We sell small household appliances and want a self-driving robot that vacuums and mops flats and small houses. It has to reach under beds and sofas, where our present range cannot go.

1. Volume is 120,000 a year. Factory cost should be near 55 US dollars, without dock and packing.
2. It must pass under furniture with an 85 mm gap. The body is at most 355 mm across, side brushes aside, and weighs at most 2.7 kg empty.
3. Full suction is 5,000 Pa. The main cleaning width is at least 115 mm, and dirt at the foot of a wall must be swept in.
4. It cleans for 2.5 hours per charge in quiet mode, and drives at 0.25 m/s or more.
5. It holds 250 ml of dust and 300 ml of water, and stands steady with 300 ml of water and 100 g of dust aboard.
6. Users empty and fill it without tools and without turning it over. Water must not reach the electrics.
7. It works on hard floors and short rugs, and keeps driving where the floor drops 15 mm under a wheel. It stops at stairs and when lifted.
8. It notices furniture at a push of 5 N or less.
9. It cleans in orderly lanes, in the dark too, and returns to our dock.
10. The dock gives 19 V, 0.6 A through two sprung contacts, 85 mm apart and 50 mm in from the nose, which can press upward anywhere from 9 to 12 mm above the floor. Its beacon and our remote control use 38 kHz infrared.
11. Our mop plate clips under the rear. It has two pegs, 9 mm across, 2 mm high and 181 mm apart. Two horns, 9 mm high with rounded tops, stand outside them; their inner faces are 225 mm apart and their fronts 4 mm ahead of the peg centres.
12. Users change brushes without tools, and the battery with a screwdriver.
13. We mould and assemble plastic appliances. Our moulds take straight slides but no collapsing cores, and assembly is by hand.

# The design

**What fits under 85 mm**

Height comes first. A 68 mm tyre needs 1.6 mm of air over it, a 1.8 mm hood, 1.6 mm to the ceiling and a 3 mm cover: 76 mm. That leaves 9 mm under the sofa. A spinning laser turret would have to see over the cover within those 9 mm, with no clearance left, and would take a large bite out of 55 dollars. A camera fails in the dark. I steer by a gyroscope and wheel encoders, which hold straight lanes and cost little. Infrared sensors do the rest: three look down for stairs, four look ahead, and three receivers find the dock's beacon.

The body is round so that it can turn on the spot beside a wall. Its widest feature is the bead on the bumper, at radius 161.2, so it is 322 mm across.

**Where the water goes**

A dust pot lifted out through the top would put a hole in the cover above the board and the fan, and a spill would run into both. I use a drawer at the rear instead, 209 mm wide and 92 mm deep, that carries dust and water together to the bin and the sink. The dust room sits in the middle and the tank wraps round it. I estimate 285 ml of dust and 313 ml of water.

The pump could stay in the chassis, but then a water coupling would open and close beside the electrics at every emptying. I put it in the drawer, in a dry, drained well, so no water joint crosses the gap, just two electrical contacts. It feeds three nozzles above the mop. While the pump is off, its winding also tells the controller that the drawer is home; without that signal the fan and the roller stay off.

Dirty air enters the drawer low on its front face, rises through the filter and leaves higher up, also at the front. One push home therefore squeezes both foam gaskets, and the latch keeps each of them squeezed by about a third.

**Keeping the nose down**

The wheels stand on the body's centre line and a caster carries the nose. The drawer and the mop take the whole rear underside, so no second caster fits there. Full, the robot weighs 2.39 + 0.4 = 2.79 kg, and without ballast it would sit back on its tail. Five zinc-plated steel plates, 3 mm thick and 290 g together, lie over the caster about 114 mm ahead of the axles. With them the centre of mass is about 6 mm ahead: 2.79 × 6 = 17 kg mm. Take away their 0.29 × 114 = 33 kg mm and the sum turns negative. With the plates, the caster carries 27.4 N × 6 / 125 = 1.3 N in reverse. That is little, so the software must start gently. The plates are dead weight, but they are cheap stampings and the mass limit allows them.

**Wheels that drop**

A wheel on a vertical slide needs guides above it, and there are only 5 mm between tyre and ceiling. I use a trailing arm 54 mm long that swings 25°, from 12° to 37° below level: 54 × (sin 37° − sin 12°) = 21 mm of drop. The motor lies on the pivot axis, so its lead only twists. A long spring pulls a horn on the arm with about 16 N; at the floor that is 16 × 21.5 / 52.8 = 6.5 N. This is less than the weight on either wheel, so on hard floors the arm rests on its stop and the body keeps its height. At full drop the horn trips a switch, which reports a lifted robot.

On a rug I allow drag of a quarter of the weight, 6.9 N, or 0.12 N m a wheel. A 2 W brushed motor at 5,500 rpm through three 4:1 spur stages gives 86 rpm and 0.31 m/s. The current limit holds the wheel to 0.3 N m. That puts 0.3 / 0.0144 = 21 N on the last teeth, so they are 4.7 mm wide; the earlier large gears carry a quarter or less and are 2.5 mm wide. The axle runs in two 684 ball bearings, the inner one almost under the middle of the tyre, so the overhang is small.

**Picking up dirt**

The main roller lies just behind the axles, between the wheels. It has four rubber blades and four bristle rows, each blade 138 mm long and broken at the guard's two bars, which leaves 129 mm. The blades reach 0.25 mm past a hard floor and the bristles 1.2 mm. The motor has to lie above the roller, 41.7 mm from its axis. Gears would need idlers to span that; a small toothed belt does it in one step, 5:1, in a narrow case. The roller turns at 1,300 rpm with 0.045 N m, or 6 W, from an 8 W motor.

Two side brushes sweep a radius of about 79 mm. That is 10 mm past the body's side, enough to reach the foot of a wall it drives along. Their tufts flick past the tyres. That wear stays open until a running test; if the tufts don't last, they must be shortened, which costs reach at the wall.

The suction fan is the one place where I pay for a brushless motor. Its 53 mm impeller at 32,000 rpm has a tip speed of 89 m/s, and 1.2 × 89² × 0.53 is about 5,000 Pa. It is bought complete with its driver, at 28 W.

Quiet running is budgeted at 17 W. At full speed and rated load the roller, wheels and side brushes alone draw 0.6 + 0.4 + 0.2 = 1.2 A, which is 17 W before the fan takes anything, so quiet mode slows them. The controller pulses the roller and the side brushes at 60% and the wheels at 80%, and the pack feeds each motor only while its pulse lasts: 0.36 + 0.12 + 0.32 = 0.8 A, or 11.5 W. The wheels still get 11.5 V of their rated 12, which keeps them above 0.25 m/s. At a fixed 80%, a pack run down to 12 V would leave them 9.6 V and just under 0.25 m/s, so the controller must lengthen their pulse as the pack empties. At half speed the fan needs about an eighth of its 28 W; I allow it 4 W, and the board and pump 1.5 W.

Four 18650 cells of 3.5 Ah hold 14.4 × 3.5 = 50.4 Wh, which is nearly 3 hours. The 2.5 hours take 42.5 Wh, so about 15% is left for ageing. Three such cells, or four of 2.6 Ah, would give only 2.2 hours. The price is a dearer pack, over 7 hours on the dock to fill it at 0.5 A, and perhaps some pick-up on rugs.

**A bumper that gives**

The bumper covers the front half and slides back 4 mm. A 0.3 mm stainless leaf spring holds it out, and two levers behind it block light gates until it is pushed. I estimate 2.2 N at rest and 4.3 N where the gates trip. The pegs that guide it sit in V-shaped windows, which centre it at rest and let it shift sideways when struck on the flank.

**Mouldings, leads and the line**

At 120,000 a year the shells are injection mouldings: ABS for the body and polycarbonate for the drawer, whose lid clip flexes at every emptying. We have no collapsing cores, so the tank is two open shells welded together, and the air ducts are troughs with welded lids. Tall walls have about half a degree of draft or more, and edges where mould halves shut on each other lean 3.5°. Slides at the sides form the cover's skirts with the exhaust grille and the switch pocket. To save tools, one cluster gear serves four places and one bump lever fits either side when turned over.

All leads in the body plug into one board over the front half. Plugs of one kind share a pin-out wherever a swap could do harm. Fences on the wheel hoods keep wires off the moving horns and springs.

The line fits the chassis from above: sensors, wheel arms, hoods, ballast, roller drive, fan, ducts and board. The drawer slides in from the rear. The cover goes on with eight screws from below, then the bumper. Battery, caster, roller, guard and side brushes go in from underneath, where the user also reaches them.

**Check against the brief**

- Cost: not costed. A priced parts list and timed hand assembly at 120,000 a year must show whether it comes near 55 dollars. The gyroscope, the brushed motors and the shared parts serve it.
- Size and mass: met, at 76 mm high, 322 mm across and 2.39 kg, against 85 mm, 355 mm and 2.7 kg.
- Suction: to be tested; 5,000 Pa rests on an assumed pressure coefficient.
- Cleaning width: met, with 129 mm of blade against 115. Wall sweeping: to be tested, with 10 mm of reach.
- Run time: met by the sum, with nearly 3 hours from a new pack at 17 W. The draw in quiet mode, and the pick-up on rugs with the slower roller, are to be tested.
- Speed: met at 12 V on the motors, 0.31 m/s against 0.25; in quiet mode it depends on the longer pulse as the pack empties.
- Dust and water: 285 and 313 ml by estimate, to be confirmed by filling.
- Steady when full: met standing still with the mop plate off; with it on, to be tested. The wet plate's mass times its distance behind the axles must stay under 17 kg mm, so please send us its weight. At 1.3 N on the caster, hard starts and ramps are the weak spot; the limits for both must be worked out from the height of the centre of mass.
- Emptying and filling: met. A thumb frees the drawer, it slides out level, and its lid and stopper open by hand. Keeping water off the electrics: to be tested; each welded tank gets a leak test on the line.
- Floor drop of 15 mm: the wheel reaches 21 mm down, but whether the lift switch and the stair sensors let the robot drive on is to be tested. The switch must trip only beyond 17° of the arm's swing, which is 15 mm, and the sensors must ignore a drop of that depth. Grip on rugs, stairs and lifting: to be tested.
- Push of 5 N: 4.3 N estimated at the nose; the flanks are to be tested.
- Lanes, return to dock and remote control: to be tested. A gyroscope drifts, so long runs will be less orderly than with a laser.
- Dock contacts: met in place. The pads are 21 by 17 mm, 84.6 mm apart and 10.5 mm above the floor. The contacts' force is to be tested: above 27.4 × 6 / 110 = 1.5 N together they would lift the nose of a full robot. We need the dock's figure from you; if it is higher, the ballast must grow.
- Mop plate: pegs and horns have their room; its hold is to be tested.
- Service: met. Roller guard and side brushes unclip, and two screws free the battery door.
- Moulds: met; straight slides are enough. No slide reaches two of the hose spigots inside the drawer, and polycarbonate is too stiff to be forced out of the mould over a barb's rim, so these two are plain and taper from 3.4 mm at the root. The hoses, 2.6 mm inside, grip them by their stretch alone; that hold is to be tested.

design.py (build123d, millimetres) builds the pieces and their assembly, and ends with product, the parts list, where each made piece names the folder of its shop programs. Its other words: bodies: what moves as one, the first standing still; joins: how the copies of a body hold; joints: a tree, each at 0 in the pose drawn; stops: copies that meet at the end of a range; couples: gears, screws, belts and cables; followers: pushed along until they touch; rolls: how it runs on the floor; springs: their two ends; cables: drawn only; order: each copy with the way it comes from, and how far; show: about six seconds of the product at work; along: threaded on before the wire is fixed; bends: pressed aside as the other moves; limbs: a latch, tab or flap that bends as part of its piece; yearly: how many are made in a year; spec: the ratings, loads, sizes and flows of such a product; drives: what moves each axis; tools: tool points with their payload. Part 1 of 4:

FILE: design.py
"""Slim round robot vacuum and mop, standing on its wheels. The nose points to -y; the side marked L is -x, the side marked R is +x."""
from functools import cache
from math import acos, atan2, cos, degrees, hypot, pi, radians, sin, sqrt, tan

from build123d import *


SIDES = (-1, 1)  # L, R
DRAFT, SHUT_OFF = 0.6, 3.5  # of a wall, and of an edge along which the mould's halves shut on each other
COVE, THIN_COVE, RIB_COVE = 1.2, 0.8, 0.5  # inside corners: of the chassis, of thinner mouldings, and at the roots of ribs
WALL, THIN, SEAT_GRIP = 2.5, 1.6, 0.03
GATE_POCKET = (4.6, 0.8)  # diameter and depth: it takes the vestige of a neighbour's sprue
DIRECTOR = (0.5, 0.35)  # width and height of the ridge that melts in an ultrasonic seam

# Body
HEIGHT, BELLY, SEAM = 76, 10, 24.5
BODY_R, FLAT_R, RIM_Z = 159, 132, 22  # the belly is flat to FLAT_R and rises in a cone to the rim
FLOOR = BELLY + WALL
FRONT_R, FRONT_TOP = 143, 71  # the chassis wall behind the bumper
LEDGE_R, LEDGE_Z, LEDGE_COVE = 153.3, 23.5, 1  # the ledge that the bumper rides on
LEDGE_TOP = LEDGE_Z + WALL
SHOULDER = ((140, -10.6), (170, 15.6))  # the slanted step behind the bumper's ends
WELLS = [(s * x, y) for s in SIDES for x, y in ((61.5, -115), (83, -35.5), (144.5, 8), (127.5, 79.5))]
WELL_D, WELL_TOP = 7, 48
HORN_Z = 20  # recesses for the mop holder, each side of the bay
BAY_X, BAY_Y, RAIL_X, RAIL_Y, RAIL_Z = 105.2, 65.5, 107.4, 83, 23.8
RIBS_ACROSS, RIB_TOP = [(-13, 93, -8), (-13, 93, -28), (-13, 72, -48), (-13, 48, -66), (-13, 48, -84), (-93, -56, -35.5), (84, 140, 50), (-140, -78, 50)], 22
RIBS_ALONG = [(x, y, 3.4) for x, y in ((0, -92), (24, -106), (47.4, -96), (72, -50), (-64, -60))] + [(s * x, 38, BAY_Y - 1) for s in SIDES for x in (98, 116)]
LABEL = (9.5, 76.5, -54, -8.5)
COVER_WALL, COVER_FRONT_R, GLOSS_R = 3, 147, 145
CEILING = HEIGHT - COVER_WALL
PANEL, PANEL_W, PANEL_T, PANEL_RING = ((0, -15), (0, -76)), 84, 1.6, (42, 62)
PANEL_UNDER = HEIGHT - PANEL_T - WALL
PANEL_GATE = (0, -50)  # on its underside
KEYS, KEY_D, KEY_SWING = [(s * 14, -97) for s in SIDES], 11, 2.4
KEY_SCREWS, KEY_BOARD_Z, KEY_BOARD_T = [(s * 24, -84) for s in SIDES], 65.8, 1.2
KEY_BOARD_TOP = KEY_BOARD_Z + KEY_BOARD_T
KEY_SWITCH_H, KEY_GAP = 2.5, 0.25  # C&K PTS810 with 0.15 of travel, and the stem's play over it
TOP_RECEIVER = (0, -108.5)  # it looks up through the panel, which passes infrared
GRILLE_Y, GRILLE_Z, LOUVRES, LOUVRE_PITCH = 48, 49, 9, 3.4
SWITCH_ANGLE, SWITCH_R = -102, 156.4

# Thread-forming screws: size, pilot, clearance
LARGE, MEDIUM, SMALL = (2.9, 2.3, 3.2), (2.6, 2.05, 2.9), (2.2, 1.75, 2.5)

# Bumper; angles are measured round the rim from the nose
BUMPER_R, BUMPER_IN, BUMPER_Z, BUMPER_END, BUMPER_TRAVEL = 160.4, 157.6, 22, -5, 4
BAND_Z, BAND_END, BAND_T, GATE_RELIEF = (39, 64), -39, 1.7, (8, 1.2)
STRIP_R, STRIP_SCREW_R, BOSS_TOP = 147.3, 156, 34
STRIP_SCREWS = [s * a for s in SIDES for a in (17.8, 53.8, 82)]
STRIP_RIBS = [s * a for s in SIDES for a in (8.3, 25.3, 33.7, 42.2, 59, 67.7, 77.4)]
RUNNERS = [s * a for s in SIDES for a in (9, 45, 85.5)]
PEGS, PEG_D = [(s * 88, -120.5) for s in SIDES], 4
PEG_PLAY, BUMPER_SWAY, LEDGE_PLAY = 0.25, 1.2, 0.4  # a side: of a peg at rest, more when pushed in, and over and under the ledge
LEAF_T, LEAF_Z, LEAF_FOOT, LEAF_WING, LEAF_TIP, LEAF_BENDS, LEAF_R = 0.3, (38, 46), 7, 27, 3, (24.5, 45), 1.2
LEAF_SCREW, LEAF_TAB, LEAF_SEAT = (0, -136.5), 7, 47.5
LEVER_AT, LEVER_R, LEVER_Z, LEVER_T, LEVER_ARM, LEVER_FLAG = 22, 147.5, 28.5, 3, 24, 23
LEVER_SPUR, LEVER_POST, GATE_SCREW, GATE_Z, GATE_W = (-8, 11), (-8, 31), (0, 36), 22, 6
CLIFFS, CLIFF_R = (0, -74, 74), 147.3
EYES, EYE_Z = [s * a for s in SIDES for a in (15, 38)], 53  # obstacle sensors
SENSOR, SENSOR_EAR, SENSOR_BOARD_Z, LENS_PITCH = (26, 8.2, 11.6), 8.5, 9.8, 8.8
SNAP_ARM, SNAP_ROOT, SNAP_SLIT = 1, 1.7, 1  # a housing's barbs stand on arms that are slit free of its ends
PANE, PANE_X = (10.8, 6, 0.5), 6.05  # a clear pane over each well of a cliff sensor
RECEIVERS, RECEIVER_Z = (0, -51, 51), 55  # for the dock's beacon and the remote control
RECEIVER, RECEIVER_BOARD_Z, RECEIVER_FIN = (SENSOR[0], 9.6, 9.8), 2, 5

# Drive wheels
TYRE_D, TYRE_W, WHEEL_X, HUB_D, BLOCKS, TREAD = 68, 17, 105.5, 58, 20, 1.8
AXLE_Z = TYRE_D / 2
MODULE, PINION, GEAR, SHIFT, BACKLASH = 0.6, 12, 48, 0.3, 0.12
FACE, AXLE_FACE, CLUSTER_L = 2.5, 4.7, 7.5  # the last stage has the widest teeth
STAGE = MODULE * (PINION + GEAR) / 2
ARM, ARM_SLOPE, DROP = 3 * STAGE, 12, 25
PIVOT_Y, PIVOT_Z = -ARM * cos(radians(ARM_SLOPE)), AXLE_Z + ARM * sin(radians(ARM_SLOPE))
CASE_X, CASE_SEAM, CASE_W, CASE_R, BARREL_R = 114.6, 9.6, 14.4, 17.2, 15
CASE_SCREWS = [(1.5 * STAGE, 15), (1.5 * STAGE, -15), (-9, 0)]
PLANES, PIN_Z, BEARING_Z, CASE_SPIGOT = (2, 4.9, 7.7), (0.7, 2.2), (-10.4, -2.4), 1
PIN_BOSS, PIN_BOSS_IN = 4.6, 1.3  # it reaches into its gear, so that the pin's seat is long enough
GEAR_PIN, PIN_ROOM = (2, 11.8), 0.2  # a needle roller to DIN 5402-3, and the room past its end in the lid
JOURNAL_D, TRUNNION_D, MOTOR_D, MOTOR_HOLES = 28, 8, 24.4, 17
HORN_R, HORN_W, HORN_ROOT, HORN_T, HORN_PEG = 22, 6, 11, 3.5, 4.6
WHEEL_BOX = (94.2, 114.8, 129.7, -68.8, -45.5, 18, 37)  # x: inboard, tyre, case; y: front, opening, case, tyre
DECK, SPRING_X, SPRING_POST = 61.5, 122.5, 15
HOOD_SCREWS, HOOD_TIES = [(86.6, -20), (137.4, -2), (122.4, 25.6)], [(93, -20), (131, -2), (122.4, 19)]
DROP_SWITCH, SWITCH_PIVOT, SWITCH_SWING = (104, -42.8), (-5.4, -3.5), 23
LOOM_Y, LOOM_X, DROP_FORK = -67.6, 129.2, (94, -26)  # cable ways on the hoods: ahead of the horn, outboard of the spring

# Caster
CASTER_Y, CASTER_WELL, CASTER_ROOF, CASTER_D, CASTER_TOP = -117, 47.5, 33, 44, 31
CASTER_ROLLER, CASTER_TRAIL, CASTER_TURN, STEM_LIP = (20, 20), 8, 51, 51
CASTER_THROAT = 2.85  # of the seats that the roller's pin snaps into
STEM_SLIT = 40.5  # the socket is whole below, and two fingers above

# Counterweight on the caster well's roof: it keeps the nose down when the tank is full
WEIGHT, WEIGHT_T, WEIGHT_PLATES, WEIGHT_SCREWS = (40, -97.5, 133), 3, 5, [(s * 15, -124) for s in SIDES]  # half width, rear edge, front radius
WEIGHT_Z = CASTER_ROOF + WALL
WEIGHT_TOP = WEIGHT_Z + WEIGHT_PLATES * WEIGHT_T

# Side brushes
BRUSH_X, BRUSH_Y, DISH_R, BRUSH_HUB, BRUSH_ARM, BRUSH_REACH, BRUSH_LAG = 92.5, -87.5, 36, 28, 36.5, 43, 12
BRUSH_TURN, BRUSH_DROOP, BRUSH_ARM_Z, BRUSH_SQUARE = {-1: 37, 1: 36}, 12, 4.6, 5  # free, the tufts' tips hang 4.5 below the floor
BRUSH_BEAD = (10.5, 12)  # the hub clicks over it
GEARMOTOR_EARS, GEARMOTOR_Z, GEARMOTOR_OFFSET = [(-10, -16), (-10, 16), (-31, 13)], 27, 20

# Main roller and its guard
ROLLER_X, ROLLER_Y, ROLLER_Z, CORE_R, CORE_X = 1, 27, 21, 11, (-72.5, 72)
BLADE_R, BRISTLE_R = ROLLER_Z + 0.25, ROLLER_Z + 1.2  # both reach past the floor: the stiff blades wipe it, and the bristles bend and sweep it
DOG, DOG_LAND, DOG_NOSE, DOG_PLAY, ROLLER_TILT = (7.8, 2.8), 2, 4, 0.15, 8.5  # the cross that drives it; its nose lets the roller tilt out
ROLLER_BEARING = (8, 16, 5)  # 688
ROLLER_BOSS_R = ROLLER_BEARING[1] / 2 + 1.8
BLADE_HALF, BLADE_T, CHEVRON, ROWS, TUFT_PITCH, TUFT_TWIST = 69, 1.6, 5, 4, 5.4, 40
TROUGH_R, TROUGH_X, THROAT = 22.5, (-77, 83), (66, 18, 36)
GUARD, MOUTH, BAR_X, GUARD_Z = (-76.7, 86, 0.3, 62.5), (-69.5, 73.7, 5.4, 42), 24.3, 3.6
CATCHES, TONGUES = (-42, 45), (-35, 37)
TONGUE_HEEL = 1.8  # it bears on the front edge of its window, and so keeps the catches engaged
BELT_X, BELT_MOTOR, BELT_PITCH, BELT_TEETH, BELT_W, BELT_CASE_W = -79, (21, 36), 1.5, (10, 50), 3, 8.4
BELT_GROOVE = (0.98, 0.57)  # width and depth of the S1.5M profile
BELT_REACH, BELT_CASE_R, BELT_SCREWS, BELT_FOOT, BELT_FOOT_Z = 12.8, 14.3, [(25.8, 44.2), (-11, 14)], (-81.7, -4.6), 15.5

# Battery and charging
DOOR, DOOR_T, DOOR_SCREWS = (-73.3, -1, -96.8, -13.2), 1.8, [(-6.7, -89), (-6.7, -20.8)]
DOOR_TONGUES = (-48, -25)
BATTERY_BAY, BATTERY_ROOF, BATTERY = (-55, -14, -91, -17), 51, (37, 70, 37)
BATTERY_AT = ((BATTERY_BAY[0] + BATTERY_BAY[1]) / 2, (BATTERY_BAY[2] + BATTERY_BAY[3]) / 2)
PAD_X, PAD_Y, PAD, PAD_T, PAD_TAB, PAD_Z = 42.3, -110.4, (21, 17), 0.4, 4, 10.5

# Air path
FAN_X, FAN_Y, FAN_Z, FAN_D, FAN_H, FAN_EYE, FAN_EARS = 40, -36, 40, 64, 16.4, 26, [(-34, 14), (16, -35)]
IMPELLER_D, FAN_RPM = 53, 32000  # 89 m/s at the tip: 5000 Pa at a pressure coefficient of 0.53
FUNNEL_Z, FUNNEL_HALF, FUNNEL_END, FUNNEL_SCREWS = (58, 69.4), 46, 56, [(-41, 29), (53, 34)]
SEAL_LAND = 3.2  # of the outlet gasket, all round the bin's outlet
OUTLET_FOAM, OUTLET_SEAT, INLET_FOAM, INLET_SEAT = 2.6, FUNNEL_END - 0.1, 1.9, BAY_Y - 0.2  # the latched module squeezes both
FUNNEL_RIB = (1.2, 20)  # on the lid: the cover presses it, and so the funnel onto the fan's gasket
EXHAUST_RAMP, EXHAUST_H, EXHAUST_SCREW = ((-5.8, 40), (14, 46.5)), 16, (81, 20)
PUMP_FORKS = [(67, 20, 90), (96, 51.5, 0)]  # x, y and heading

# Main board
BOARD_Z, BOARD_T = 56, 1.6
BATTERY_PLUG, POWER_PITCH, KEY_LEAD = (-30, -23.7), 3.96, (-8, -81)
BOARD = [(-56, -12), (-56, -106), (-36, -126), (36, -126), (56, -106), (56, -74), (8, -74, 4), (-4, -60, 4), (-4, -12)]
SOCKETS = {  # x, y and turn of each plug
    "switch": (-41.5, -25.5, -90), "pads": (13, -76.9, 0), "roller": (-42, -16, 0), "pump": (45.5, -93, 90), "fan": (-8.5, -28, 90), "keys": (-9, -72, 0),
    "wheel L": (-52, -46, 90), "wheel R": (36.5, -77.5, 0), "brush L": (-52, -80, 90), "brush R": (52, -84.5, 90), "drop L": (-52, -34.5, 90), "drop R": (45.5, -84.5, 90),
    "bump L": (-39, -113.5, 0), "bump R": (39, -113.5, 0), "sensor 1": (5.7, -122, 0), "sensor 2": (-52, -59.5, 90), "sensor 3": (49.7, -77.5, 0),
    "sensor 4": (-17.1, -122, 0), "sensor 5": (-52, -97.5, 90), "sensor 6": (17.1, -122, 0), "sensor 7": (45.5, -102.5, 90),
    "receiver 1": (-5.7, -122, 0), "receiver 2": (-52, -71, 90), "receiver 3": (52, -94, 90),
}
# Leads share a kind of plug only where they share its pin-out, so none fits a socket that would harm it. The rest are JST PH.
SERIES = {"switch": "VH", "pads": "EH", "fan": "EH", "pump": "ZH", "keys": "ZH", "receiver": "ZH", "drop": "PicoBlade"}
PLUGS = {"VH": (POWER_PITCH, 4.5), "EH": (2.5, 6.5), "PH": (2, 6.5), "ZH": (1.5, 5), "PicoBlade": (1.25, 4.7)}  # pitch, and the height at which the wires leave
BOARD_SCREWS, BOARD_POSTS = [(-51, -15.5), (-15.5, -15.5), (-51, -87), (17, -105)], [(48.5, -81.3), (-30, -121), (30, -121), (52, -102)]

# Rear module: dust bin and water tank
BIN_X, BIN_Y, BIN_R, BIN_CORNER, BIN_SEAM, BIN_TOP, BIN_WALL = 104.6, 66.5, 158.6, (76, 86), 47, 70, 1.8
DUST = ((84, 60), (70, 118, 34))  # the wall between 285 ml of dust, under the filter, and 313 ml of water
NOSE, OUTLET, INLET = (53, 57.5, 49), (43, 58, 67), (64, 19, 35)
HINGE_X, HINGE_Y = 64.5, 61.5
LID_Z, SEAL_T, SEAL_SEAT = BIN_SEAM + 0.05, 1, BIN_SEAM - 0.6
CLIP_Y, CLIP_Z, CLIP_HALF, CLIP_EAR, CLIP_SWING, POCKET_FLOOR = 121, 55, 9.5, 12.3, 6, 52
FILTER, FILTER_FLOOR = (49, 69.5, 110), 48.5
PLATE_SCREWS = [(s * x, y) for s in SIDES for x, y in ((25, 127), (62, 138), (91, 85))]
PLUG, PLUG_W, FILL_D = ((-71, 121), (-90, 104)), 15, 11  # stopper, anchor
LATCH_X, LATCH_Y, LATCH_Z, LATCH_TRAVEL, LATCH_CATCH = 24, 146.5, 56, 3, 156.1
LATCH_TOOTH, LATCH_RIB_X, LATCH_RIB_Y = LATCH_CATCH + 0.2, 15, LATCH_Y - 0.15  # its teeth bear on the cover and its ribs on the plate, so the gaskets stay squeezed
LATCH_EAR = 2.2  # it stops under the tank's plate, and its end stands 0.8 clear of the pocket for the gate's vestige
NOZZLES, CHANNEL_PORT, CHANNEL_GATE = [(x, 78.8) for x in (-73, 0, 73)], (84, 84.5), (0, 71.2)
PUMP_AT, PUMP_Z, PUMP, PUMP_WALL = (93, 101.5), 20, (13, 23.6), ((70, 104), (104, 113))  # it stands in a dry well under the tank's plate
SPIGOTS, PUMP_SOCKET, PUMP_POST, WEEP = [(89.5, 102.5), (96, 103.5)], (96, 97.8), (92.5, 106.3), (95, 89)  # inlet, outlet
RISER, STRAINER_Z, STANDPIPE_TOP, HOSE, BARB, BARB_BORE = (70, 114.5), 14.8, 40, (2.6, 4), 5, 1.15
CONTACT_Y, CONTACT_Z, CONTACT, HOLDER_HALF = 101, (53, 58), (7, 3.2), 9
BAY_FACE, BAY_LEAF, BAY_PRELOAD = RAIL_X - 1.2, (3, 0.25), 1.3  # the connector's face, its leaves' section, and how far the tank's contacts press them back
BAY_ROOT, BAY_POCKET = 6.3, 3.5  # each leaf's root leg stands free in a pocket this deep, and bends with it


# ---------------------------------------------------------------- sketches and features
def outline(*corners):
    """A face through (x, y) corners; a third number rounds that corner."""
    ends, edges = [], []
    for before, (x, y, *r), after in zip(corners[-1:] + corners[:-1], corners, corners[1:] + corners[:1]):
        p = Vector(x, y)
        if not r or not r[0]:
            ends.append((p, p))
            continue
        u, v = ((Vector(*q[:2]) - p).normalized() for q in (before, after))
        half = acos(u.dot(v)) / 2
        ends.append((p + u * (r[0] / tan(half)), p + v * (r[0] / tan(half))))
        edges.append(Edge.make_three_point_arc(ends[-1][0], p + (u + v).normalized() * (r[0] / sin(half) - r[0]), ends[-1][1]))
    edges += [Edge.make_line(a[1], b[0]) for a, b in zip(ends, ends[1:] + ends[:1]) if (a[1] - b[0]).length > 1e-6]
    return facing_up(Face(Wire(edges)))


def facing_up(face):
    return face if face.normal_at().Z > 0 else -face


def rect(x0, x1, y0, y1, r=0):
    return outline((x0, y0, r), (x1, y0, r), (x1, y1, r), (x0, y1, r))


def patch(w, h, at=(0, 0), r=0):
    return rect(at[0] - w / 2, at[0] + w / 2, at[1] - h / 2, at[1] + h / 2, r)


def disc(d, at=(0, 0)):
    return Face(Wire.make_circle(d / 2, Plane(origin=(*at, 0))))


def hull(*circles):
    """The taut outline round (x, y, r) circles, listed anticlockwise."""
    pairs = list(zip(circles, circles[1:] + circles[:1]))
    out = [atan2(b[1] - a[1], b[0] - a[0]) - acos((a[2] - b[2]) / hypot(b[0] - a[0], b[1] - a[1])) for a, b in pairs]
    on = lambda c, t: (c[0] + c[2] * cos(t), c[1] + c[2] * sin(t))
    edges = []
    for k, (a, b) in enumerate(pairs):
        middle = out[k - 1] + (out[k] - out[k - 1]) % (2 * pi) / 2
        edges += [Edge.make_three_point_arc(on(a, out[k - 1]), on(a, middle), on(a, out[k])), Edge.make_line(on(a, out[k]), on(b, out[k]))]
    return facing_up(Face(Wire(edges)))


def slot(a, b, w):
    return hull((*a, w / 2), (*b, w / 2))


def both(*half):
    """An outline that is symmetric about x = 0, from the corners of its +x half."""
    return outline(*half, *[(-x, *rest) for x, *rest in half[::-1]])


def one(shape):
    return facing_up(max(shape.faces(), key=lambda f: f.area))


def inset(face, by):
    return facing_up(Face(face.outer_wire().offset_2d(-by, kind=Kind.INTERSECTION)))


def handed(face, side):
    return face if side > 0 else facing_up(face.mirror(Plane.YZ))


def polar(r, angle):
    return r * cos(radians(angle)), r * sin(radians(angle))


def rim(angle, r, z=0):
    """A place on the rim: x along it, y toward the centre."""
    return Rot(0, 0, angle) * Pos(0, -r, z)


def spot(place, at=(0, 0)):
    p = (place * Pos(*at)).position
    return p.X, p.Y


def prism(face, z0, z1, draft=DRAFT, on=Plane.XY):
    """The face extruded from z0 to z1 of a plane, narrowing toward z1 by the draft."""
    solid = Solid.extrude(Pos(0, 0, z0) * one(face), (0, 0, z1 - z0))
    if draft:
        walls = [f for f in solid.faces() if abs(f.normal_at().Z) < 0.5]
        solid = solid.draft(walls, Plane(origin=(0, 0, z0), z_dir=(0, 0, z1 - z0)), draft)
    return solid.moved(on.location)


def turned(face, at=(0, 0)):
    """An (r, z) section revolved about an upright axis, with its seam toward the rear."""
    return Pos(*at) * Rot(0, 0, 90) * Solid.revolve(Plane.XZ * face, 360, Axis.Z)


def listed(faces):
    return faces if isinstance(faces, list) else [faces]


def rise(faces, z0, z1, draft=DRAFT, on=Plane.XY):
    add([prism(f, z0, z1, draft, on) for f in listed(faces)])


def sink(faces, z0, z1, draft=DRAFT, on=Plane.XY):
    cut([prism(f, z0, z1, draft, on) for f in listed(faces)])


def cut(solids):
    add(solids, mode=Mode.SUBTRACT)


def keep(solid):
    add(solid, mode=Mode.INTERSECT)


def sharp_edges(solid, inside=True):
    """The edges at which two faces meet in an inside corner, or else in an outside one."""
    first, found = {}, []
    for face in solid.faces():
        for edge in face.edges():
            if edge in first and edge.length > 0.01:
                a, b = (f.normal_at(edge @ 0.5) for f in (face, first[edge]))
                if a.get_angle(b) > 30 and (a.cross(b).dot(edge % 0.5) < 0) == inside:
                    found.append(edge)
            first[edge] = face
    return found


def coved(solid, r, where=lambda p: True):
    """With its inside corners rounded; where picks them by their middles."""
    return solid.fillet(r, [e for e in sharp_edges(solid) if where(e @ 0.5)])


def softened(room, r, where=lambda p: True):
    """A room with its edges rounded: cut from a piece, it leaves round inside corners."""
    return room.fillet(r, [e for e in sharp_edges(room, inside=False) if where(e @ 0.5)])


def cove(part, r, where=lambda p: True):
    add(coved(part.part, r, where), mode=Mode.REPLACE)


def discs(d, places):
    return [disc(d, p) for p in places]


def bosses(places, root, top, screw):
    """Drafted screw bosses, cored as deep as a pin may go, with a lead-in."""
    way = 1 if top > root else -1
    depth = min(abs(top - root) - 0.6, 10 * screw[1])
    rise(discs(2 * screw[0] + 0.2, places), top, root, -DRAFT)
    sink(discs(screw[1], places), top, top - way * depth)
    sink(discs(screw[1] + 0.6, places), top, top - way * 0.35, 45)


def seat(d, at, mouth, floor):
    """A bearing's press seat: a straight land on its shoulder, and a tapered lead-in."""
    land, bore = floor + (2.4 if mouth > floor else -2.4), disc(d - SEAT_GRIP, at)
    sink(bore, land, floor, 0)
    sink(bore, land, mouth, -8)


def director(face, by, z, way):
    """The energy director of an ultrasonic seam: a ridge that runs round a face, so far inside it."""
    (w, h), slope = DIRECTOR, 30
    return prism(inset(face, by - w / 2), z, z + way * h, slope) - prism(inset(face, by + w / 2), z, z + way * (h + 0.1), -slope)


def barb(at, root, way=1):
    """A barbed spigot for the water hose."""
    rise(disc(HOSE[0] + 0.55, at), root, root + way * (BARB - 2), 0)
    rise(disc(HOSE[0] + 0.9, at), root + way * (BARB - 2), root + way * BARB, 5)


def plain_spigot(at, root):
    """A spigot without a rim, for places that no slide of the mould reaches."""
    rise(disc(HOSE[0] + 0.8, at), root, root + BARB, 1)


def fork(x, y, turn, z0, z1):
    """Two fingers that hold a pair of wires."""
    rise([Pos(x, y) * Rot(0, 0, turn) * patch(3, 1.4, (0, s * 1.65)) for s in SIDES], z0 - 0.1, z1, 1)


def toothed(teeth, shift):
    """Involute teeth of 20 degrees, the first on +x."""
    pitch = MODULE * teeth / 2
    base, tip, root = pitch * cos(radians(20)), pitch + MODULE * (1 + shift), pitch - MODULE * (1.25 - shift)
    involute = lambda r: sqrt(r * r / base**2 - 1) - acos(base / r)
    half = lambda r: degrees((MODULE * (pi / 2 + 2 * shift * tan(radians(20))) - BACKLASH / 2) / (2 * pitch) + involute(pitch) - involute(max(r, base)))
    low, edges = max(root, base), []
    radii = (low, (2 * low + tip) / 3, tip)
    for k in range(teeth):
        a, b = 360 * k / teeth, 360 * (k + 1) / teeth
        up, down = ([polar(r, a + s * half(r)) for r in radii] for s in SIDES)
        gap = [down[0], *([polar(root, a + half(low) + 1), polar(root, b - half(low) - 1)] if root < base else []), polar(low, b - half(low))]
        edges += [Edge.make_three_point_arc(*up), Edge.make_line(up[2], down[2]), Edge.make_three_point_arc(*down[::-1]), *(Edge.make_line(p, q) for p, q in zip(gap, gap[1:]))]
    return facing_up(Face(Wire(edges)))


SIDE = Plane.YZ  # sketches in (y, z), extruded along x
END = Plane(origin=(0, 0, 0), x_dir=(0, 0, 1), z_dir=(0, 1, 0))  # sketches in (z, x), extruded along y


def window(half, z0, z1, r=0, x=0):
    """A rectangle for the END plane."""
    return rect(z0, z1, x - half, x + half, r)


# ---------------------------------------------------------------- chassis
def body_plan(front_r):
    rear = both(*SHOULDER, (SHOULDER[1][0], 170)) & disc(2 * BODY_R)
    return one(disc(2 * front_r) + one(rear))


def under_belly(lift=0):
    """All that lies below the belly's cone."""
    slope = (RIM_Z - BELLY) / (BODY_R - FLAT_R)
    return turned(outline((0, -20), (180, -20), (180, BELLY + lift + slope * (180 - FLAT_R)), (FLAT_R, BELLY + lift), (0, BELLY + lift)))


def bay(grow=0):
    """The module's bay above the belly; it widens at the rails."""
    return both((BAY_X + grow, BAY_Y - grow), (BAY_X + grow, RAIL_Y - grow), (RAIL_X + grow, RAIL_Y - grow), (RAIL_X + grow, 170 - grow))


def horn_recess(side, grow=0):
    return handed(outline((111.7 - grow, 65 - grow), (170, 65 - grow), (170, 130), (109 - grow, 130), (109 - grow, 80.4 - grow), (111.7 - grow, 80.4 - grow)), side)


def wheel_box(side, front=WHEEL_BOX[3]):
    x0, x1, x2, _, _, y2, y3 = WHEEL_BOX
    return handed(outline((x0, front, 1), (x2, front, 1), (x2, y2, 3), (x1, y2), (x1, y3, 1), (x0, y3, 1)), side)


def dish(side, grow=0):
    r, z = BRUSH_HUB / 2 + 1 + grow, 15.5 + grow
    return turned(outline((0, 9 + grow), (DISH_R + 1 + grow / 2, 9 + grow), (DISH_R - 6 + grow / 2, z - 1.2, 14), (r, z), (r - 0.2, 21.5 + grow), (0, 21.5 + grow)), (side * BRUSH_X, BRUSH_Y))


def door_plan(gap=0):
    x0, x1, y0, y1 = DOOR
    return one(rect(x0 - gap, x1 + gap, y0 - gap, y1 + gap, 4) - disc(2 * (DISH_R + 1 - gap), (-BRUSH_X, BRUSH_Y)) - disc(CASTER_WELL + 3 - 2 * gap, (0, CASTER_Y)))


def trough(grow=0):
    r = TROUGH_R + grow
    arch = disc(2 * r, (ROLLER_Y, ROLLER_Z)) & rect(-50, 100, ROLLER_Z, 100)
    section = one(arch) + outline((ROLLER_Y - r - 0.2, 9 + grow), (ROLLER_Y + r + 0.2, 9 + grow), (ROLLER_Y + r, ROLLER_Z), (ROLLER_Y - r, ROLLER_Z))
    return prism(section, -90, 90, 0, SIDE) & prism(rect(TROUGH_X[0] - 0.8 * grow, TROUGH_X[1] + grow, -10, 70), 8, 50)


def belt_notch(grow=0):
    """The belt case's bearing boss drops into it, between sides that lean apart."""
    r, high = ROLLER_BOSS_R + 0.2 + grow, 40
    return hull((ROLLER_Y, ROLLER_Z, r), (ROLLER_Y, ROLLER_Z + high, r + high * sin(radians(SHUT_OFF))))


def tongue_window(x):
    """A tongue of the guard hooks through it; it widens toward the belly."""
    return prism(rect(x - 6.4, x + 6.4, 1.8, 6), FLOOR + 3, 5, -SHUT_OFF)


def stem_slit():
    """It splits the caster's socket, and widens toward the top."""
    return prism(patch(10, 1.1, (0, CASTER_Y)), STEM_SLIT, STEM_LIP + 1, -SHUT_OFF)


def rooted(walls, r=COVE, where=lambda p: True):
    """Walls that stand on the tray's floor, with a cove at their foot."""
    return (coved(under_belly(WALL) + walls, r, where) - under_belly(WALL - 0.3)) & prism(inset(body_plan(FRONT_R), 1) - bay(0.8), BELLY, HEIGHT, 0)


def saddle(side, d, x0, x1):
    return prism(disc(d + 0.3, (PIVOT_Y, PIVOT_Z)), side * x0, side * x1, 0, SIDE)


def arm_seats(side):
    return [saddle(side, JOURNAL_D, 90, 96), saddle(side, TRUNNION_D, 128, 134)]


def pad_slots():
    return [patch(1.2, PAD_TAB + 0.4, (s * PAD_X + t * (PAD[0] / 2 + 0.6), PAD_Y)) for s in SIDES for t in SIDES]


def lever_spot(side, at=(0, 0)):
    return spot(rim(side * LEVER_AT, LEVER_R), (side * at[0], at[1]))


def peg_window(x, y):
    """It centres the bumper at rest, and widens behind so that a blow on the flank can shift it."""
    r, back = PEG_D / 2 + PEG_PLAY, y + BUMPER_TRAVEL - PEG_PLAY
    return hull((x, y + PEG_PLAY, r), (x + BUMPER_SWAY, back, r), (x - BUMPER_SWAY, back, r))


def gearmotor_screws(side):
    return [(side * (BRUSH_X + x), BRUSH_Y + y) for x, y in GEARMOTOR_EARS]


HOOD_SPOTS = [(s * x, y) for s in SIDES for x, y in HOOD_SCREWS]
FAN_SCREWS = [(FAN_X + x, FAN_Y + y) for x, y in FAN_EARS]
EXHAUST_TOP = EXHAUST_RAMP[1][1] + EXHAUST_H

@cache
def make_chassis():
    plan = one(body_plan(FRONT_R) - rect(-BAY_X, BAY_X, BAY_Y, 170, COVE))
    inside = one(inset(body_plan(FRONT_R), WALL + 0.2) - bay(WALL))
    ahead = both((120, -170), (170, -120), (170, -7), (120, -7))
    box = prism(inset(wheel_box(1), -WALL - 0.1), BELLY + 1, PIVOT_Z)
    throat = [prism(rect(TROUGH_X[0] - 1, TROUGH_X[1] + 1, ROLLER_Y + TROUGH_R + 1, BAY_Y - 1), BELLY + 1, THROAT[1], 1),
              prism(rect(-THROAT[0] - WALL, THROAT[0] + WALL, 40, BAY_Y - 1), THROAT[1] - 1, THROAT[2] + WALL)]
    with BuildPart() as chassis:
        # tray
        rise(plan, SEAM, BELLY, 1)
        cut(softened(prism(inside, SEAM + 1, BELLY) - under_belly(WALL), COVE, lambda p: p.Z < SEAM) - [prism(horn_recess(s, WALL), 5, HORN_Z + WALL, 1) for s in SIDES])
        add(rooted([prism(horn_recess(s, WALL), 5, HORN_Z + WALL, 1) for s in SIDES], where=lambda p: p.Y < BAY_Y and BAY_X + 10 < abs(p.X) < BODY_R))
        # front wall and the bumper's ledge
        add((prism(disc(2 * FRONT_R - 0.2), LEDGE_Z + 0.5, FRONT_TOP) - prism(disc(2 * (FRONT_R - WALL) + 0.6), FRONT_TOP + 1, LEDGE_Z)) & prism(ahead, LEDGE_Z, 80))
        rise(list((disc(2 * LEDGE_R) - disc(2 * FRONT_R - 2) - both((0.1, -20), (128, -21.4), (170, 15.3), (170, 170))).faces()), LEDGE_Z, LEDGE_TOP, 0)
        cove(chassis, LEDGE_COVE, lambda p: p.Z > LEDGE_Z - 0.1 and p.Y < SHOULDER[0][1] and hypot(p.X, p.Y) > FRONT_R - 1)
        # bay walls and rails
        add(coved(prism((bay(WALL - 0.05) - bay(0.05)) & disc(2 * BODY_R - 7), RAIL_Z - 1, BIN_TOP, 0.5), COVE))
        sink(rect(-RAIL_X, RAIL_X, RAIL_Y + 0.1, 170), RAIL_Z, SEAM + 1, 0)
        sink(rect(-HINGE_X - 9, HINGE_X + 9, 60, 70), 75, 41, 1)
        sink(patch(8, 14.6, (RAIL_X + 1, CONTACT_Y)), 75, CONTACT_Z[0] - 4)
        # stiffening ribs
        ribs = [rect(x0, x1, y - 0.75, y + 0.75) for x0, x1, y in RIBS_ACROSS] + [rect(x - 0.75, x + 0.75, y0, y1) for x, y0, y1 in RIBS_ALONG]
        add(rooted([prism(f, BELLY + 1, RIB_TOP) for f in ribs], RIB_COVE, lambda p: p.Z < FLOOR + 1 and p.Y < ROLLER_Y))
        # side brush dishes; wheel boxes
        right = [rooted([dish(1, WALL), box]), box & prism(disc(400), LEDGE_Z + 0.2, 60, 0)]
        add(right)
        add([solid.mirror(Plane.YZ) for solid in right])
        add([prism(disc(BRUSH_HUB + 6, (s * BRUSH_X, BRUSH_Y)), LEDGE_Z + 0.1, 14) - prism(disc(2 * FRONT_R - 3), 0, 30, 0) for s in SIDES])
        # roller trough, throat and the bulge under the belt case
        add(rooted([trough(WALL), *throat], where=lambda p: p.Y < (BAY_Y - WALL if p.X > TROUGH_X[0] else ROLLER_Y + TROUGH_R)))
        cove(chassis, COVE, lambda p: abs(p.X) < TROUGH_X[1] and abs(p.Y - BAY_Y + WALL) < 0.5 and any(abs(p.Z - z) < 0.01 for z in (THROAT[1], THROAT[2] + WALL)))
        bulge = disc(2 * (BELT_CASE_R + 2.4), (ROLLER_Y, ROLLER_Z)) & rect(0, 60, 0, FLOOR - 0.1)
        add(coved(prism(bulge + rect(10, 44, BELLY, FLOOR - 0.1), -WHEEL_BOX[0], TROUGH_X[0], 0, SIDE), COVE))
        # caster well, battery bay and screw wells
        wells = [prism(f, BELLY + 1, WELL_TOP + WALL + 2) for f in discs(WELL_D + 3.6, WELLS)]
        add(rooted([prism(disc(CASTER_WELL + 2 * WALL - 0.4, (0, CASTER_Y)), BELLY + 1, CASTER_ROOF + WALL), *wells]))
        rise(inset(door_plan(), -2), BELLY + 1, BELLY + DOOR_T + 2, 0)
        walls = inset(rect(*BATTERY_BAY, 2), -WALL)
        add(coved(prism(walls, BELLY + 1, BATTERY_ROOF + WALL) + prism(inset(walls, -COVE - 0.2), BELLY + 1, BELLY + DOOR_T + 2, 0), COVE))
        rise(discs(9.6, [BELT_FOOT, *DOOR_SCREWS]), BELLY + 1, BELT_FOOT_Z)
        # bosses and posts
        rise(disc(6.8, (0, CASTER_Y)), CASTER_ROOF + 1, STEM_LIP)
        rise([handed(slot(a, b, 1.3), s) for s in SIDES for a, b in zip(HOOD_SCREWS, HOOD_TIES)], PIVOT_Z - 1, FLOOR - 0.1, -0.5)
        bosses(HOOD_SPOTS, FLOOR - 0.1, PIVOT_Z, MEDIUM)
        bosses(FAN_SCREWS, FLOOR - 0.1, FAN_Z, MEDIUM)
        bosses([p for s in SIDES for p in gearmotor_screws(s)], 16.2, GEARMOTOR_Z, MEDIUM)
        rise(discs(5.8, [p for s in SIDES for p in gearmotor_screws(s)]), BELLY + 1, 16.3, 0)
        bosses([lever_spot(s, GATE_SCREW) for s in SIDES], FLOOR - 0.1, GATE_Z, SMALL)
        for s in SIDES:  # a cradle clocks each interrupter
            cradle = rim(s * LEVER_AT, LEVER_R) * Pos(0, GATE_SCREW[1] - 12)
            add(prism(cradle * patch(9, 1.5), GATE_Z + 2.6, FLOOR - 0.1, -DRAFT) - prism(cradle * patch(GATE_W + 0.15, 4), GATE_Z, GATE_Z + 3, -5))
        bosses([LEAF_SCREW], CASTER_ROOF + 2, LEAF_SEAT, SMALL)
        bosses(WEIGHT_SCREWS, CASTER_ROOF + 2, WEIGHT_TOP - 0.4, MEDIUM)
        bosses(FUNNEL_SCREWS, 44, FUNNEL_Z[1], SMALL)
        bosses([EXHAUST_SCREW], 43.6, EXHAUST_TOP, SMALL)
        bosses(BOARD_SCREWS[3:], CASTER_ROOF + 2, BOARD_Z, SMALL)
        rise(discs(5.4, BOARD_SCREWS[:2]), BOARD_Z, FLOOR - 0.1, -0.5)
        rise(disc(5.4, BOARD_SCREWS[2]), BOARD_Z, BATTERY_ROOF + 1, -0.5)
        rise(discs(3.2, BOARD_POSTS), BOARD_Z, FLOOR - 0.1, -0.5)
        rise(discs(2.6, [lever_spot(s, LEVER_POST) for s in SIDES]), LEVER_Z + 4, FLOOR - 0.1, -DRAFT)
        rise(discs(6.4, [lever_spot(s) for s in SIDES]), LEDGE_Z + 1, LEVER_Z - LEVER_T / 2 - 0.1, 0)
        rise(discs(4.2, [lever_spot(s) for s in SIDES]), LEDGE_Z + 1, LEVER_Z + LEVER_T / 2 + 0.2, 0)
        rise(rect(119, 121.2, 42, BAY_Y - 5), BELLY + 1, EXHAUST_RAMP[1][1], 0.5)
        # the underside
        cut(under_belly() & turned(rect(FLAT_R - 1, 170, 0, 30)))
        cut([softened(prism(horn_recess(s), 5, HORN_Z, 1), COVE, lambda p: p.Z > BELLY) for s in SIDES])
        rise([handed(outline((110, 64), (119.5, 64), (119.5, 73.5), (113, 80), (110, 80)), s) for s in SIDES], HORN_Z + 0.1, HORN_Z - 0.6, 0)
        cut([softened(dish(s), COVE, lambda p: p.Z > 20) for s in SIDES])
        for s in SIDES:
            room = prism(wheel_box(s), BELLY, 80, -DRAFT)
            room &= prism(disc(400), LEDGE_TOP + 0.2, 90, 0) + prism(disc(2 * (FRONT_R - WALL) - 1), 0, 30, 0)
            cut(softened(room - under_belly(WALL + 0.2) - dish(s, WALL + 0.2), THIN_COVE, lambda p: p.Z < RIM_Z and p.Y < WHEEL_BOX[4] + 5))
            sink(inset(wheel_box(s, WHEEL_BOX[4]), 0.05), BELLY - 0.2, 20, 0)
            sink([inset(wheel_box(s), -WALL - 0.5), handed(rect(130, 138, -56, -47), s)], PIVOT_Z, 80, -1)  # the front wall ends square at each hood
            cut(arm_seats(s))
        partition = prism(rect(CORE_X[1] + 3, CORE_X[1] + 4.6, 0, 60), 8, 50, -DRAFT)  # it holds the roller's cap
        cut([softened(room, COVE, lambda p: p.Z > BELLY) for room in (trough() - partition).solids()])
        cut([trough() & prism(rect(CORE_X[1], CORE_X[1] + 7, 0, 60), 8, BELLY + 1.2, 0), prism(patch(8, 12.6, (CORE_X[1] + 4, ROLLER_Y)), 9, ROLLER_Z + 6.1)])
        cut(softened(prism(rect(TROUGH_X[0] + 1, TROUGH_X[1] - 1, ROLLER_Y + TROUGH_R + WALL, BAY_Y - WALL), 9, THROAT[1] - WALL, 1), THIN_COVE, lambda p: p.Z > BELLY))
        sink(window(THROAT[0], THROAT[1] + 0.1, THROAT[2], 2), BAY_Y + 1, 40, DRAFT, END)
        sink([window(12.5, FLOOR, FLOOR + 2.2, 0, x) for x in CATCHES], BAY_Y + 1, BAY_Y - 3, 0, END)
        cut([tongue_window(x) for x in TONGUES])
        sink([rect(x - 6.3, x + 6.3, 0, 3) for x in TONGUES], FLOOR + 2, FLOOR)  # their hooks lie on the floor
        cut(softened(prism(disc(2 * BELT_CASE_R + 0.4, (ROLLER_Y, ROLLER_Z)), -91.6, BELT_X + 0.1, 0, SIDE), THIN_COVE, lambda p: p.X < BELT_X - 1))
        sink(belt_notch(), BELT_X - 1, BELT_X + BELT_REACH + 0.2, 0, SIDE)
        cut(softened(prism(disc(CASTER_WELL, (0, CASTER_Y)), 9, CASTER_ROOF), COVE, lambda p: p.Z > BELLY))
        sink(disc(4.1, (0, CASTER_Y)), STEM_LIP - 1, CASTER_ROOF - 1, -DRAFT)
        cut([prism(disc(3.4, (0, CASTER_Y)), STEM_LIP + 1, STEM_SLIT), stem_slit()])
        sink(door_plan(0.3), 9, BELLY + DOOR_T, 0)
        cut(softened(prism(rect(*BATTERY_BAY, 2), BELLY + 1, BATTERY_ROOF), COVE, lambda p: p.Z > BELLY + 2))
        (x, y), (w, length, _) = BATTERY_AT, BATTERY
        rise([patch(2.6, 1.6, (x + s * (w / 2 + 1.3), y + t * 22)) for s in SIDES for t in SIDES], BATTERY_ROOF + 0.1, 16, 0.5)
        rise([patch(1.6, 2.6, (x + t * 7, y + s * (length / 2 + 1.3))) for s in SIDES for t in SIDES], BATTERY_ROOF + 0.1, 16, 0.5)
        sink([rect(DOOR[0] - 0.3, DOOR[0] + 5.6, y - 5, y + 5) for y in DOOR_TONGUES], 9, 16, 0)
        sink([rect(DOOR[0] - 4, DOOR[0], y - 5, y + 5) for y in DOOR_TONGUES], 16, FLOOR, 0)
        sink(discs(WELL_D, WELLS), BELLY - 0.5, WELL_TOP)
        sink(discs(LARGE[2], WELLS), WELL_TOP - 1, WELL_TOP + 3, 0)
        sink(discs(2 * LARGE[0] + 0.7, WELLS), WELL_TOP + WALL, WELL_TOP + WALL + 2.1, -12)  # they guide the cover's bosses
        cut([Pos(x, y, HORN_Z if y > BAY_Y else BELLY) * prism(disc(WELL_D + 1.4), -0.1, 0.8, 45) for x, y in WELLS])
        sink(disc(6.6, BELT_FOOT), 9, BELT_FOOT_Z - 1.8)
        sink(disc(MEDIUM[2], BELT_FOOT), 9, 17, 0)
        sink(discs(7.6, DOOR_SCREWS), 9, BELLY + 3.6)
        rise(discs(5.6, DOOR_SCREWS), BELT_FOOT_Z - 0.5, 23)
        sink(discs(MEDIUM[1], DOOR_SCREWS), BELLY + 3.6, 21.5)
        sink([patch(28, 24.6, (s * PAD_X, PAD_Y), 5.5) for s in SIDES], 9, PAD_Z + PAD_T, 0)
        sink(pad_slots(), 9, 14, 0)
        x0, x1, y0, y1 = LABEL
        sink(outline((x0, y0, 3), (x1 - 6, y0), (x1, y0 + 5), (x1, y1, 3), (x0, y1, 3)), 9, BELLY + 0.3, 0)
        sink(discs(9.4, [(s * BRUSH_X, BRUSH_Y) for s in SIDES]), 20, SEAM, 0)
        # ways through the ledge, the front wall and the battery bay's roof
        sink([rim(a, CLIFF_R) * patch(SENSOR[0] + 0.3, SENSOR[1] + 0.3) for a in CLIFFS] + [peg_window(*p) for p in PEGS], LEDGE_Z - LEDGE_COVE, LEDGE_TOP + LEDGE_COVE, 0)
        sink([slot(p, (p[0], p[1] + BUMPER_TRAVEL), 5.2 + 2 * BUMPER_SWAY) for p in (spot(rim(a, STRIP_SCREW_R)) for a in STRIP_SCREWS)], LEDGE_Z - 0.1, LEDGE_TOP + 0.1, 0)
        sink([rim(a, FRONT_R - 1) * patch(SENSOR[0] + 0.3, 6) for a in EYES], EYE_Z - SENSOR[1] / 2 - 0.1, 75, -DRAFT)
        sink([rim(s * LEVER_AT, FRONT_R - 1) * patch(8, 4) for s in SIDES], LEDGE_TOP + 0.2, 75, -DRAFT)
        sink([rim(a, FRONT_R - 1) * patch(RECEIVER[0] + 0.3, 6) for a in RECEIVERS], RECEIVER_Z - RECEIVER[1] / 2 - 0.1, 75, -DRAFT)
        sink(rim(0, FRONT_R - 1) * patch(LEAF_TAB + 9, 4), LEAF_SEAT - 1.5, 75, -DRAFT)
        sink(discs(SMALL[1], BOARD_SCREWS[:3]), BOARD_Z, BOARD_Z - 6)
        sink(discs(SMALL[1], [lever_spot(s) for s in SIDES]), 31, 22)
        sink(patch(14.4, 9.2, BATTERY_PLUG, 1), BATTERY_ROOF - 1, BOARD_Z, 0)
    return chassis.part


def make_battery_door():
    x = DOOR_SCREWS[0][0]
    with BuildPart() as door:
        rise(door_plan(), BELLY, BELLY + DOOR_T, 0)
        rise(discs(7.2, DOOR_SCREWS), BELLY + 1, BELLY + 3.6, 0)
        for y in DOOR_TONGUES:
            rise(outline((DOOR[0], 11), (DOOR[0] + 2.4, 11), (DOOR[0] + 2.4, 13.9), (DOOR[0] - 2.5, 13.9), (DOOR[0] - 2.5, 12.8), (DOOR[0], FLOOR)), -y - 4.5, -y + 4.5, 0, Plane.XZ)
        sink(discs(5.4, DOOR_SCREWS), BELLY, BELLY + 2.2, 0)
        sink(discs(MEDIUM[2], DOOR_SCREWS), BELLY, 15, 0)
        # sunk arrows and the ribbed thumb grip
        sink([outline((x - 3.2, y), (x + 3.2, y), (x, y + way * 5)) for y, way in ((-72.5, -1), (-37.3, 1))], BELLY, BELLY + 0.5, 0)
        sink([patch(6, 2.6, (x, -55 + k * 3.8)) for k in (-1, 0, 1)], BELLY, BELLY + 0.6, 0)
        sink(one(patch(10, 15, (x, -55), 0.8) + patch(3.6, 2.4, (x, -62.5)) - patch(8, 13, (x, -55))), BELLY, BELLY + 0.3, 0)
    return door.part


def make_weight_plate():  # the chassis' bosses and posts pass through it
    half, rear, r = WEIGHT
    front = -sqrt(r**2 - half**2)
    with BuildPart() as plate:
        rise(outline((-half, rear, 4), (-half, front, 4), (-half / 2, -r + 0.5, 4), (half / 2, -r + 0.5, 4), (half, front, 4), (half, rear, 4)), 0, WEIGHT_T, 0)
        sink([disc(10, (0, CASTER_Y)), *discs(6, [*WEIGHT_SCREWS, BOARD_SCREWS[3]]), *discs(5, BOARD_POSTS[1:3])], 0, WEIGHT_T, 0)
    return plate.part


def plug_pins(at=(0, 0)):
    return [(at[0] + k * POWER_PITCH, at[1]) for k in (-1, 0, 1)]


def series(socket):
    return SERIES.get(socket.split()[0], "PH")


PLUG_BODY, PLUG_PIN, PLUG_HOLE = 2.5, 1.14, 1.7


def make_battery():  # four 18650 cells, protection board and sleeve; its socket slides onto the main board's plug
    at, top = [a - b for a, b in zip(BATTERY_PLUG, BATTERY_AT)], BOARD_Z - PLUG_BODY - 0.5 - BELLY - DOOR_T
    with BuildPart() as pack:
        rise(rect(0, BATTERY[2], -BATTERY[0] / 2, BATTERY[0] / 2, 9.2), -BATTERY[1] / 2, BATTERY[1] / 2, 0, END)
        rise(patch(13, 7.8, at, 0.6), BATTERY[2] - 2, top, 0)
        sink([patch(PLUG_PIN, PLUG_PIN, p) for p in plug_pins(at)], top, top - 7, 0)
        sink([patch(3.2, 3.2, p) for p in plug_pins(at)], top, top - 1.5, 35)
    return pack.part


def make_battery_plug():
    with BuildPart() as plug:
        rise(patch(3 * POWER_PITCH, 4), 0, -PLUG_BODY, 0)
        rise([patch(PLUG_PIN, PLUG_PIN, p) for p in plug_pins()], BOARD_T + 1.5, -PLUG_BODY - 6.5, 0)
    return plug.part


def make_battery_pad():
    with BuildPart() as pad:
        rise(patch(30, 50, r=3), 0, 3, 0)
    return pad.part


def strip_section(points, t, r):
    """The section of a bent strip: its centre line through the points, with inside radius r at each corner."""
    def edge(way):
        out = []
        for k, p in enumerate(points):
            runs = [(Vector(*b) - Vector(*a)).normalized() for a, b in zip(points[max(k - 1, 0):], points[max(k, 1):k + 2])]
            across = sum((Vector(-u.Y, u.X) for u in runs), Vector()).normalized()
            q = Vector(*p) + across * (way * t / 2 / across.dot(Vector(-runs[0].Y, runs[0].X)))
            out.append((q.X, q.Y, 0 if len(runs) < 2 else r if runs[0].cross(runs[1]).Z * way > 0 else r + t))
        return out
    return outline(*edge(1), *edge(-1)[::-1])


PAD_LEG = FLOOR - PAD_Z + PAD_T / 2
PAD_FOLD = 2.6


def make_charging_pad(folded=True):
    """Its two tabs pass through the belly and are folded over."""
    x, t = PAD[0] / 2 + 0.6, PAD_T
    tip = [(x, PAD_LEG), (x + PAD_FOLD, PAD_LEG)] if folded else [(x, PAD_LEG + PAD_FOLD - (2 - pi / 2) * 1.5 * t)]
    line = [(-a, b) for a, b in tip[::-1]] + [(-x, t / 2), (x, t / 2)] + tip
    with BuildPart() as pad:
        rise(patch(*PAD, r=2.5), 0, t, 0)
        rise(strip_section(line, t, t), -PAD_TAB / 2, PAD_TAB / 2, 0, Plane.XZ)
    return pad.part


# ---------------------------------------------------------------- top cover
def oval(length, height):
    return slot((GRILLE_Y - (length - height) / 2, GRILLE_Z), (GRILLE_Y + (length - height) / 2, GRILLE_Z), height)


def skirt(depth=0):
    return turned(outline((0, SEAM - 1), (BODY_R - depth, SEAM - 1), (BODY_R - 0.7 - depth, 80), (0, 80)))


SWITCH = rim(SWITCH_ANGLE, SWITCH_R, GRILLE_Z) * Rot(90, 0, 0)


def switch_pocket():
    """The recess and the cut-out; their walls run along x, the way the mould's slide draws."""
    recess, hole = (((SWITCH * Pos(0, 0, z)).position.Y, GRILLE_Z) for z in (0.6, -0.9))
    return [prism(patch(16, 22, recess, 1), -150, -165, -0.5, SIDE) & SWITCH * prism(patch(40, 40), 0, 20, 0), prism(patch(13, 19.2, hole), -160, -148, 0, SIDE)]


def cover_plan():
    return one(disc(2 * COVER_FRONT_R) + both(*SHOULDER, (SHOULDER[1][0], 170)))


@cache
def make_top_cover():
    top = outline((0, SEAM), (BODY_R - 0.05, SEAM), (BODY_R - 0.7, HEIGHT - 1.6, 1.5), (GLOSS_R + 0.4, HEIGHT - 0.4), (GLOSS_R, HEIGHT), (0, HEIGHT))
    room = outline((0, SEAM - 1), (BODY_R - 2.3, SEAM - 1), (BODY_R - 2.9, CEILING - 0.6, COVE), (GLOSS_R - 2, CEILING), (0, CEILING))
    wide = cover_plan()
    with BuildPart() as cover:
        add(turned(top) & prism(wide, SEAM - 1, HEIGHT + 1, 0.5))
        cut(turned(room) & prism(inset(wide, WALL + 0.1), SEAM - 2, HEIGHT, 0.5))
        sink(rect(-16, 16, LATCH_Y + 6, 170) & disc(2 * LATCH_CATCH + 0.2), BIN_TOP, CEILING - 0.3)  # the latch's teeth catch in it
        sink(rect(-170, 170, -170, -3.6), SEAM - 1, 69.5, 1)
        rise(one((disc(2 * COVER_FRONT_R + 4) - disc(2 * COVER_FRONT_R - 3)) & rect(-170, 170, -170, -8)), 69.5, 71.5, 0)
        sink(rect(-BAY_X, BAY_X, 90, 170), BIN_TOP + 0.4, SEAM - 1, -0.5)
        sink(rect(-RAIL_X - 0.2, RAIL_X + 0.2, 90, 170), SEAM - 1, RAIL_Z + 4, 0)
        # panel recess and key holes
        rise(slot(*PANEL, PANEL_W + 4), CEILING + 0.1, PANEL_UNDER, 0)
        sink(slot(*PANEL, PANEL_W + 0.3), HEIGHT + 1, HEIGHT - PANEL_T, 0)
        sink([*discs(KEY_D + 0.6, KEYS), disc(2.4, (0, KEYS[0][1])), disc(13, TOP_RECEIVER)], HEIGHT, 70, 0)
        sink(disc(GATE_POCKET[0], PANEL_GATE), HEIGHT - PANEL_T, HEIGHT - PANEL_T - GATE_POCKET[1], 10)
        # bosses, stiffening ribs and the ribs that hold the module, its connector, the drop switches, the obstacle sensors and the receivers down
        bosses(WELLS, CEILING + 0.1, WELL_TOP + WALL, LARGE)
        bosses(KEY_SCREWS, PANEL_UNDER + 1.4, KEY_BOARD_TOP, SMALL)
        rise([rect(x - 0.7, x + 0.7, 70, 138 - 0.3 * abs(x)) for x in (-80, -38, 38, 80)], CEILING + 0.1, BIN_TOP + 0.3, 1)
        rise([rect(x - 0.7, x + 0.7, -60, 60) for x in (-66, 66)], CEILING + 0.1, 71.6, 1)
        rise(patch(2, 12, (RAIL_X + 1.3, CONTACT_Y)), CEILING + 0.1, CONTACT_Z[1] + 4.1, 0.5)
        rise([patch(8, 1.6, (s * (DROP_SWITCH[0] - 1), DROP_SWITCH[1])) for s in SIDES], CEILING + 0.1, DECK + 7.7, 0.5)
        rise([rim(a, FRONT_R - 1.5) * patch(20, 1.6) for a in EYES], CEILING + 0.1, EYE_Z + SENSOR[1] / 2 + 0.05, 0.5)
        rise([rim(a, FRONT_R - 1.5) * patch(20, 1.6) for a in RECEIVERS], CEILING + 0.1, RECEIVER_Z + RECEIVER[1] / 2 + 0.05, 0.5)
        # an oval recess in each skirt: the exhaust grille on R, the power switch on L
        for s in SIDES:
            cut(prism(oval(72, 38), s * 165, s * 125, 1, SIDE) - skirt(0.8))
        louvres = [GRILLE_Z + (k - (LOUVRES - 1) / 2) * LOUVRE_PITCH for k in range(LOUVRES)]
        cut([prism(patch(29 + 2 * sqrt(15.5**2 - (z - GRILLE_Z) ** 2), 2.1, (GRILLE_Y, z), 0.8), 160, 132, 0.5, SIDE) for z in louvres])
        add(prism(rim(SWITCH_ANGLE, SWITCH_R) * rect(-9.6, 9.6, -6, 1.7), GRILLE_Z - 13, CEILING - 0.2, -DRAFT) & skirt(1.2))
        cut(switch_pocket())
    return cover.part


def make_top_panel():
    with BuildPart() as panel:
        rise(slot(*PANEL, PANEL_W), 0, PANEL_T, 0)
        inner, outer = (d / 2 for d in PANEL_RING)
        cut([turned(outline((r - 1.6, PANEL_T + 0.1), (r, PANEL_T - 0.5, THIN_COVE), (r + 1.6, PANEL_T + 0.1)), PANEL[0]) for r in (inner, outer)])
        sink(disc(2 * inner - 8, PANEL[0]), PANEL_T, PANEL_T - 0.3, 60)
        sink(discs(KEY_D + 0.6, KEYS), PANEL_T, 0, 0)
    return panel.part


def make_key_pad():
    """Start and home keys on two springy arms; their stems end just clear of the key board's switches."""
    z, y = PANEL_UNDER - 1.2, KEY_SCREWS[0][1]
    with BuildPart() as keys:
        rise([slot(*KEY_SCREWS, 3.6), *discs(8, KEY_SCREWS), *discs(KEY_D + 2, KEYS), *[rect(x - 1.2, x + 1.2, KEYS[0][1], y) for x, _ in KEYS]], z, z + 1.2, 0)
        rise(discs(KEY_D, KEYS), z + 1, HEIGHT, 1)
        sink(discs(KEY_D - 2.6, KEYS), z, HEIGHT - 1.3, 1)
        rise(discs(2.4, KEYS), HEIGHT - 1.2, KEY_BOARD_TOP + KEY_SWITCH_H + KEY_GAP, 1)
        rise(discs(7.2, KEY_SCREWS), z + 0.1, KEY_BOARD_TOP)  # sleeves: the board's screws clamp them to the cover
        sink(discs(5, KEY_SCREWS), KEY_BOARD_Z, z + 2)
    return keys.part


def make_power_switch():  # KCD1 cut-out, 19.2 x 12.9
    with BuildPart() as switch:
        rise(patch(15, 21, r=1), 0, 2, 0)
        rise(patch(12.7, 19), 0, -11, 0)
        rise(outline((-8, 2), (8, 2), (8, 4), (0, 2.7), (-8, 2.3)), -5, 5, 0, SIDE)
        rise([outline((s * 9.4, -2.15), (s * 10.1, -2.15), (s * 9.4, -7)) for s in SIDES], -3, 3, 0, SIDE)
        rise([patch(4.8, 0.8, (0, s * 3.5)) for s in SIDES], -11, -17, 0)
    return switch.part


# ---------------------------------------------------------------- bumper
def band(grow=0):
    r = (BAND_Z[1] - BAND_Z[0]) / 2
    return prism(hull((BAND_END - r, BAND_Z[0] + r, r + grow - 0.8), (-170, BAND_Z[0] + r, r + grow + 0.6)), -170, 170, 0, SIDE)
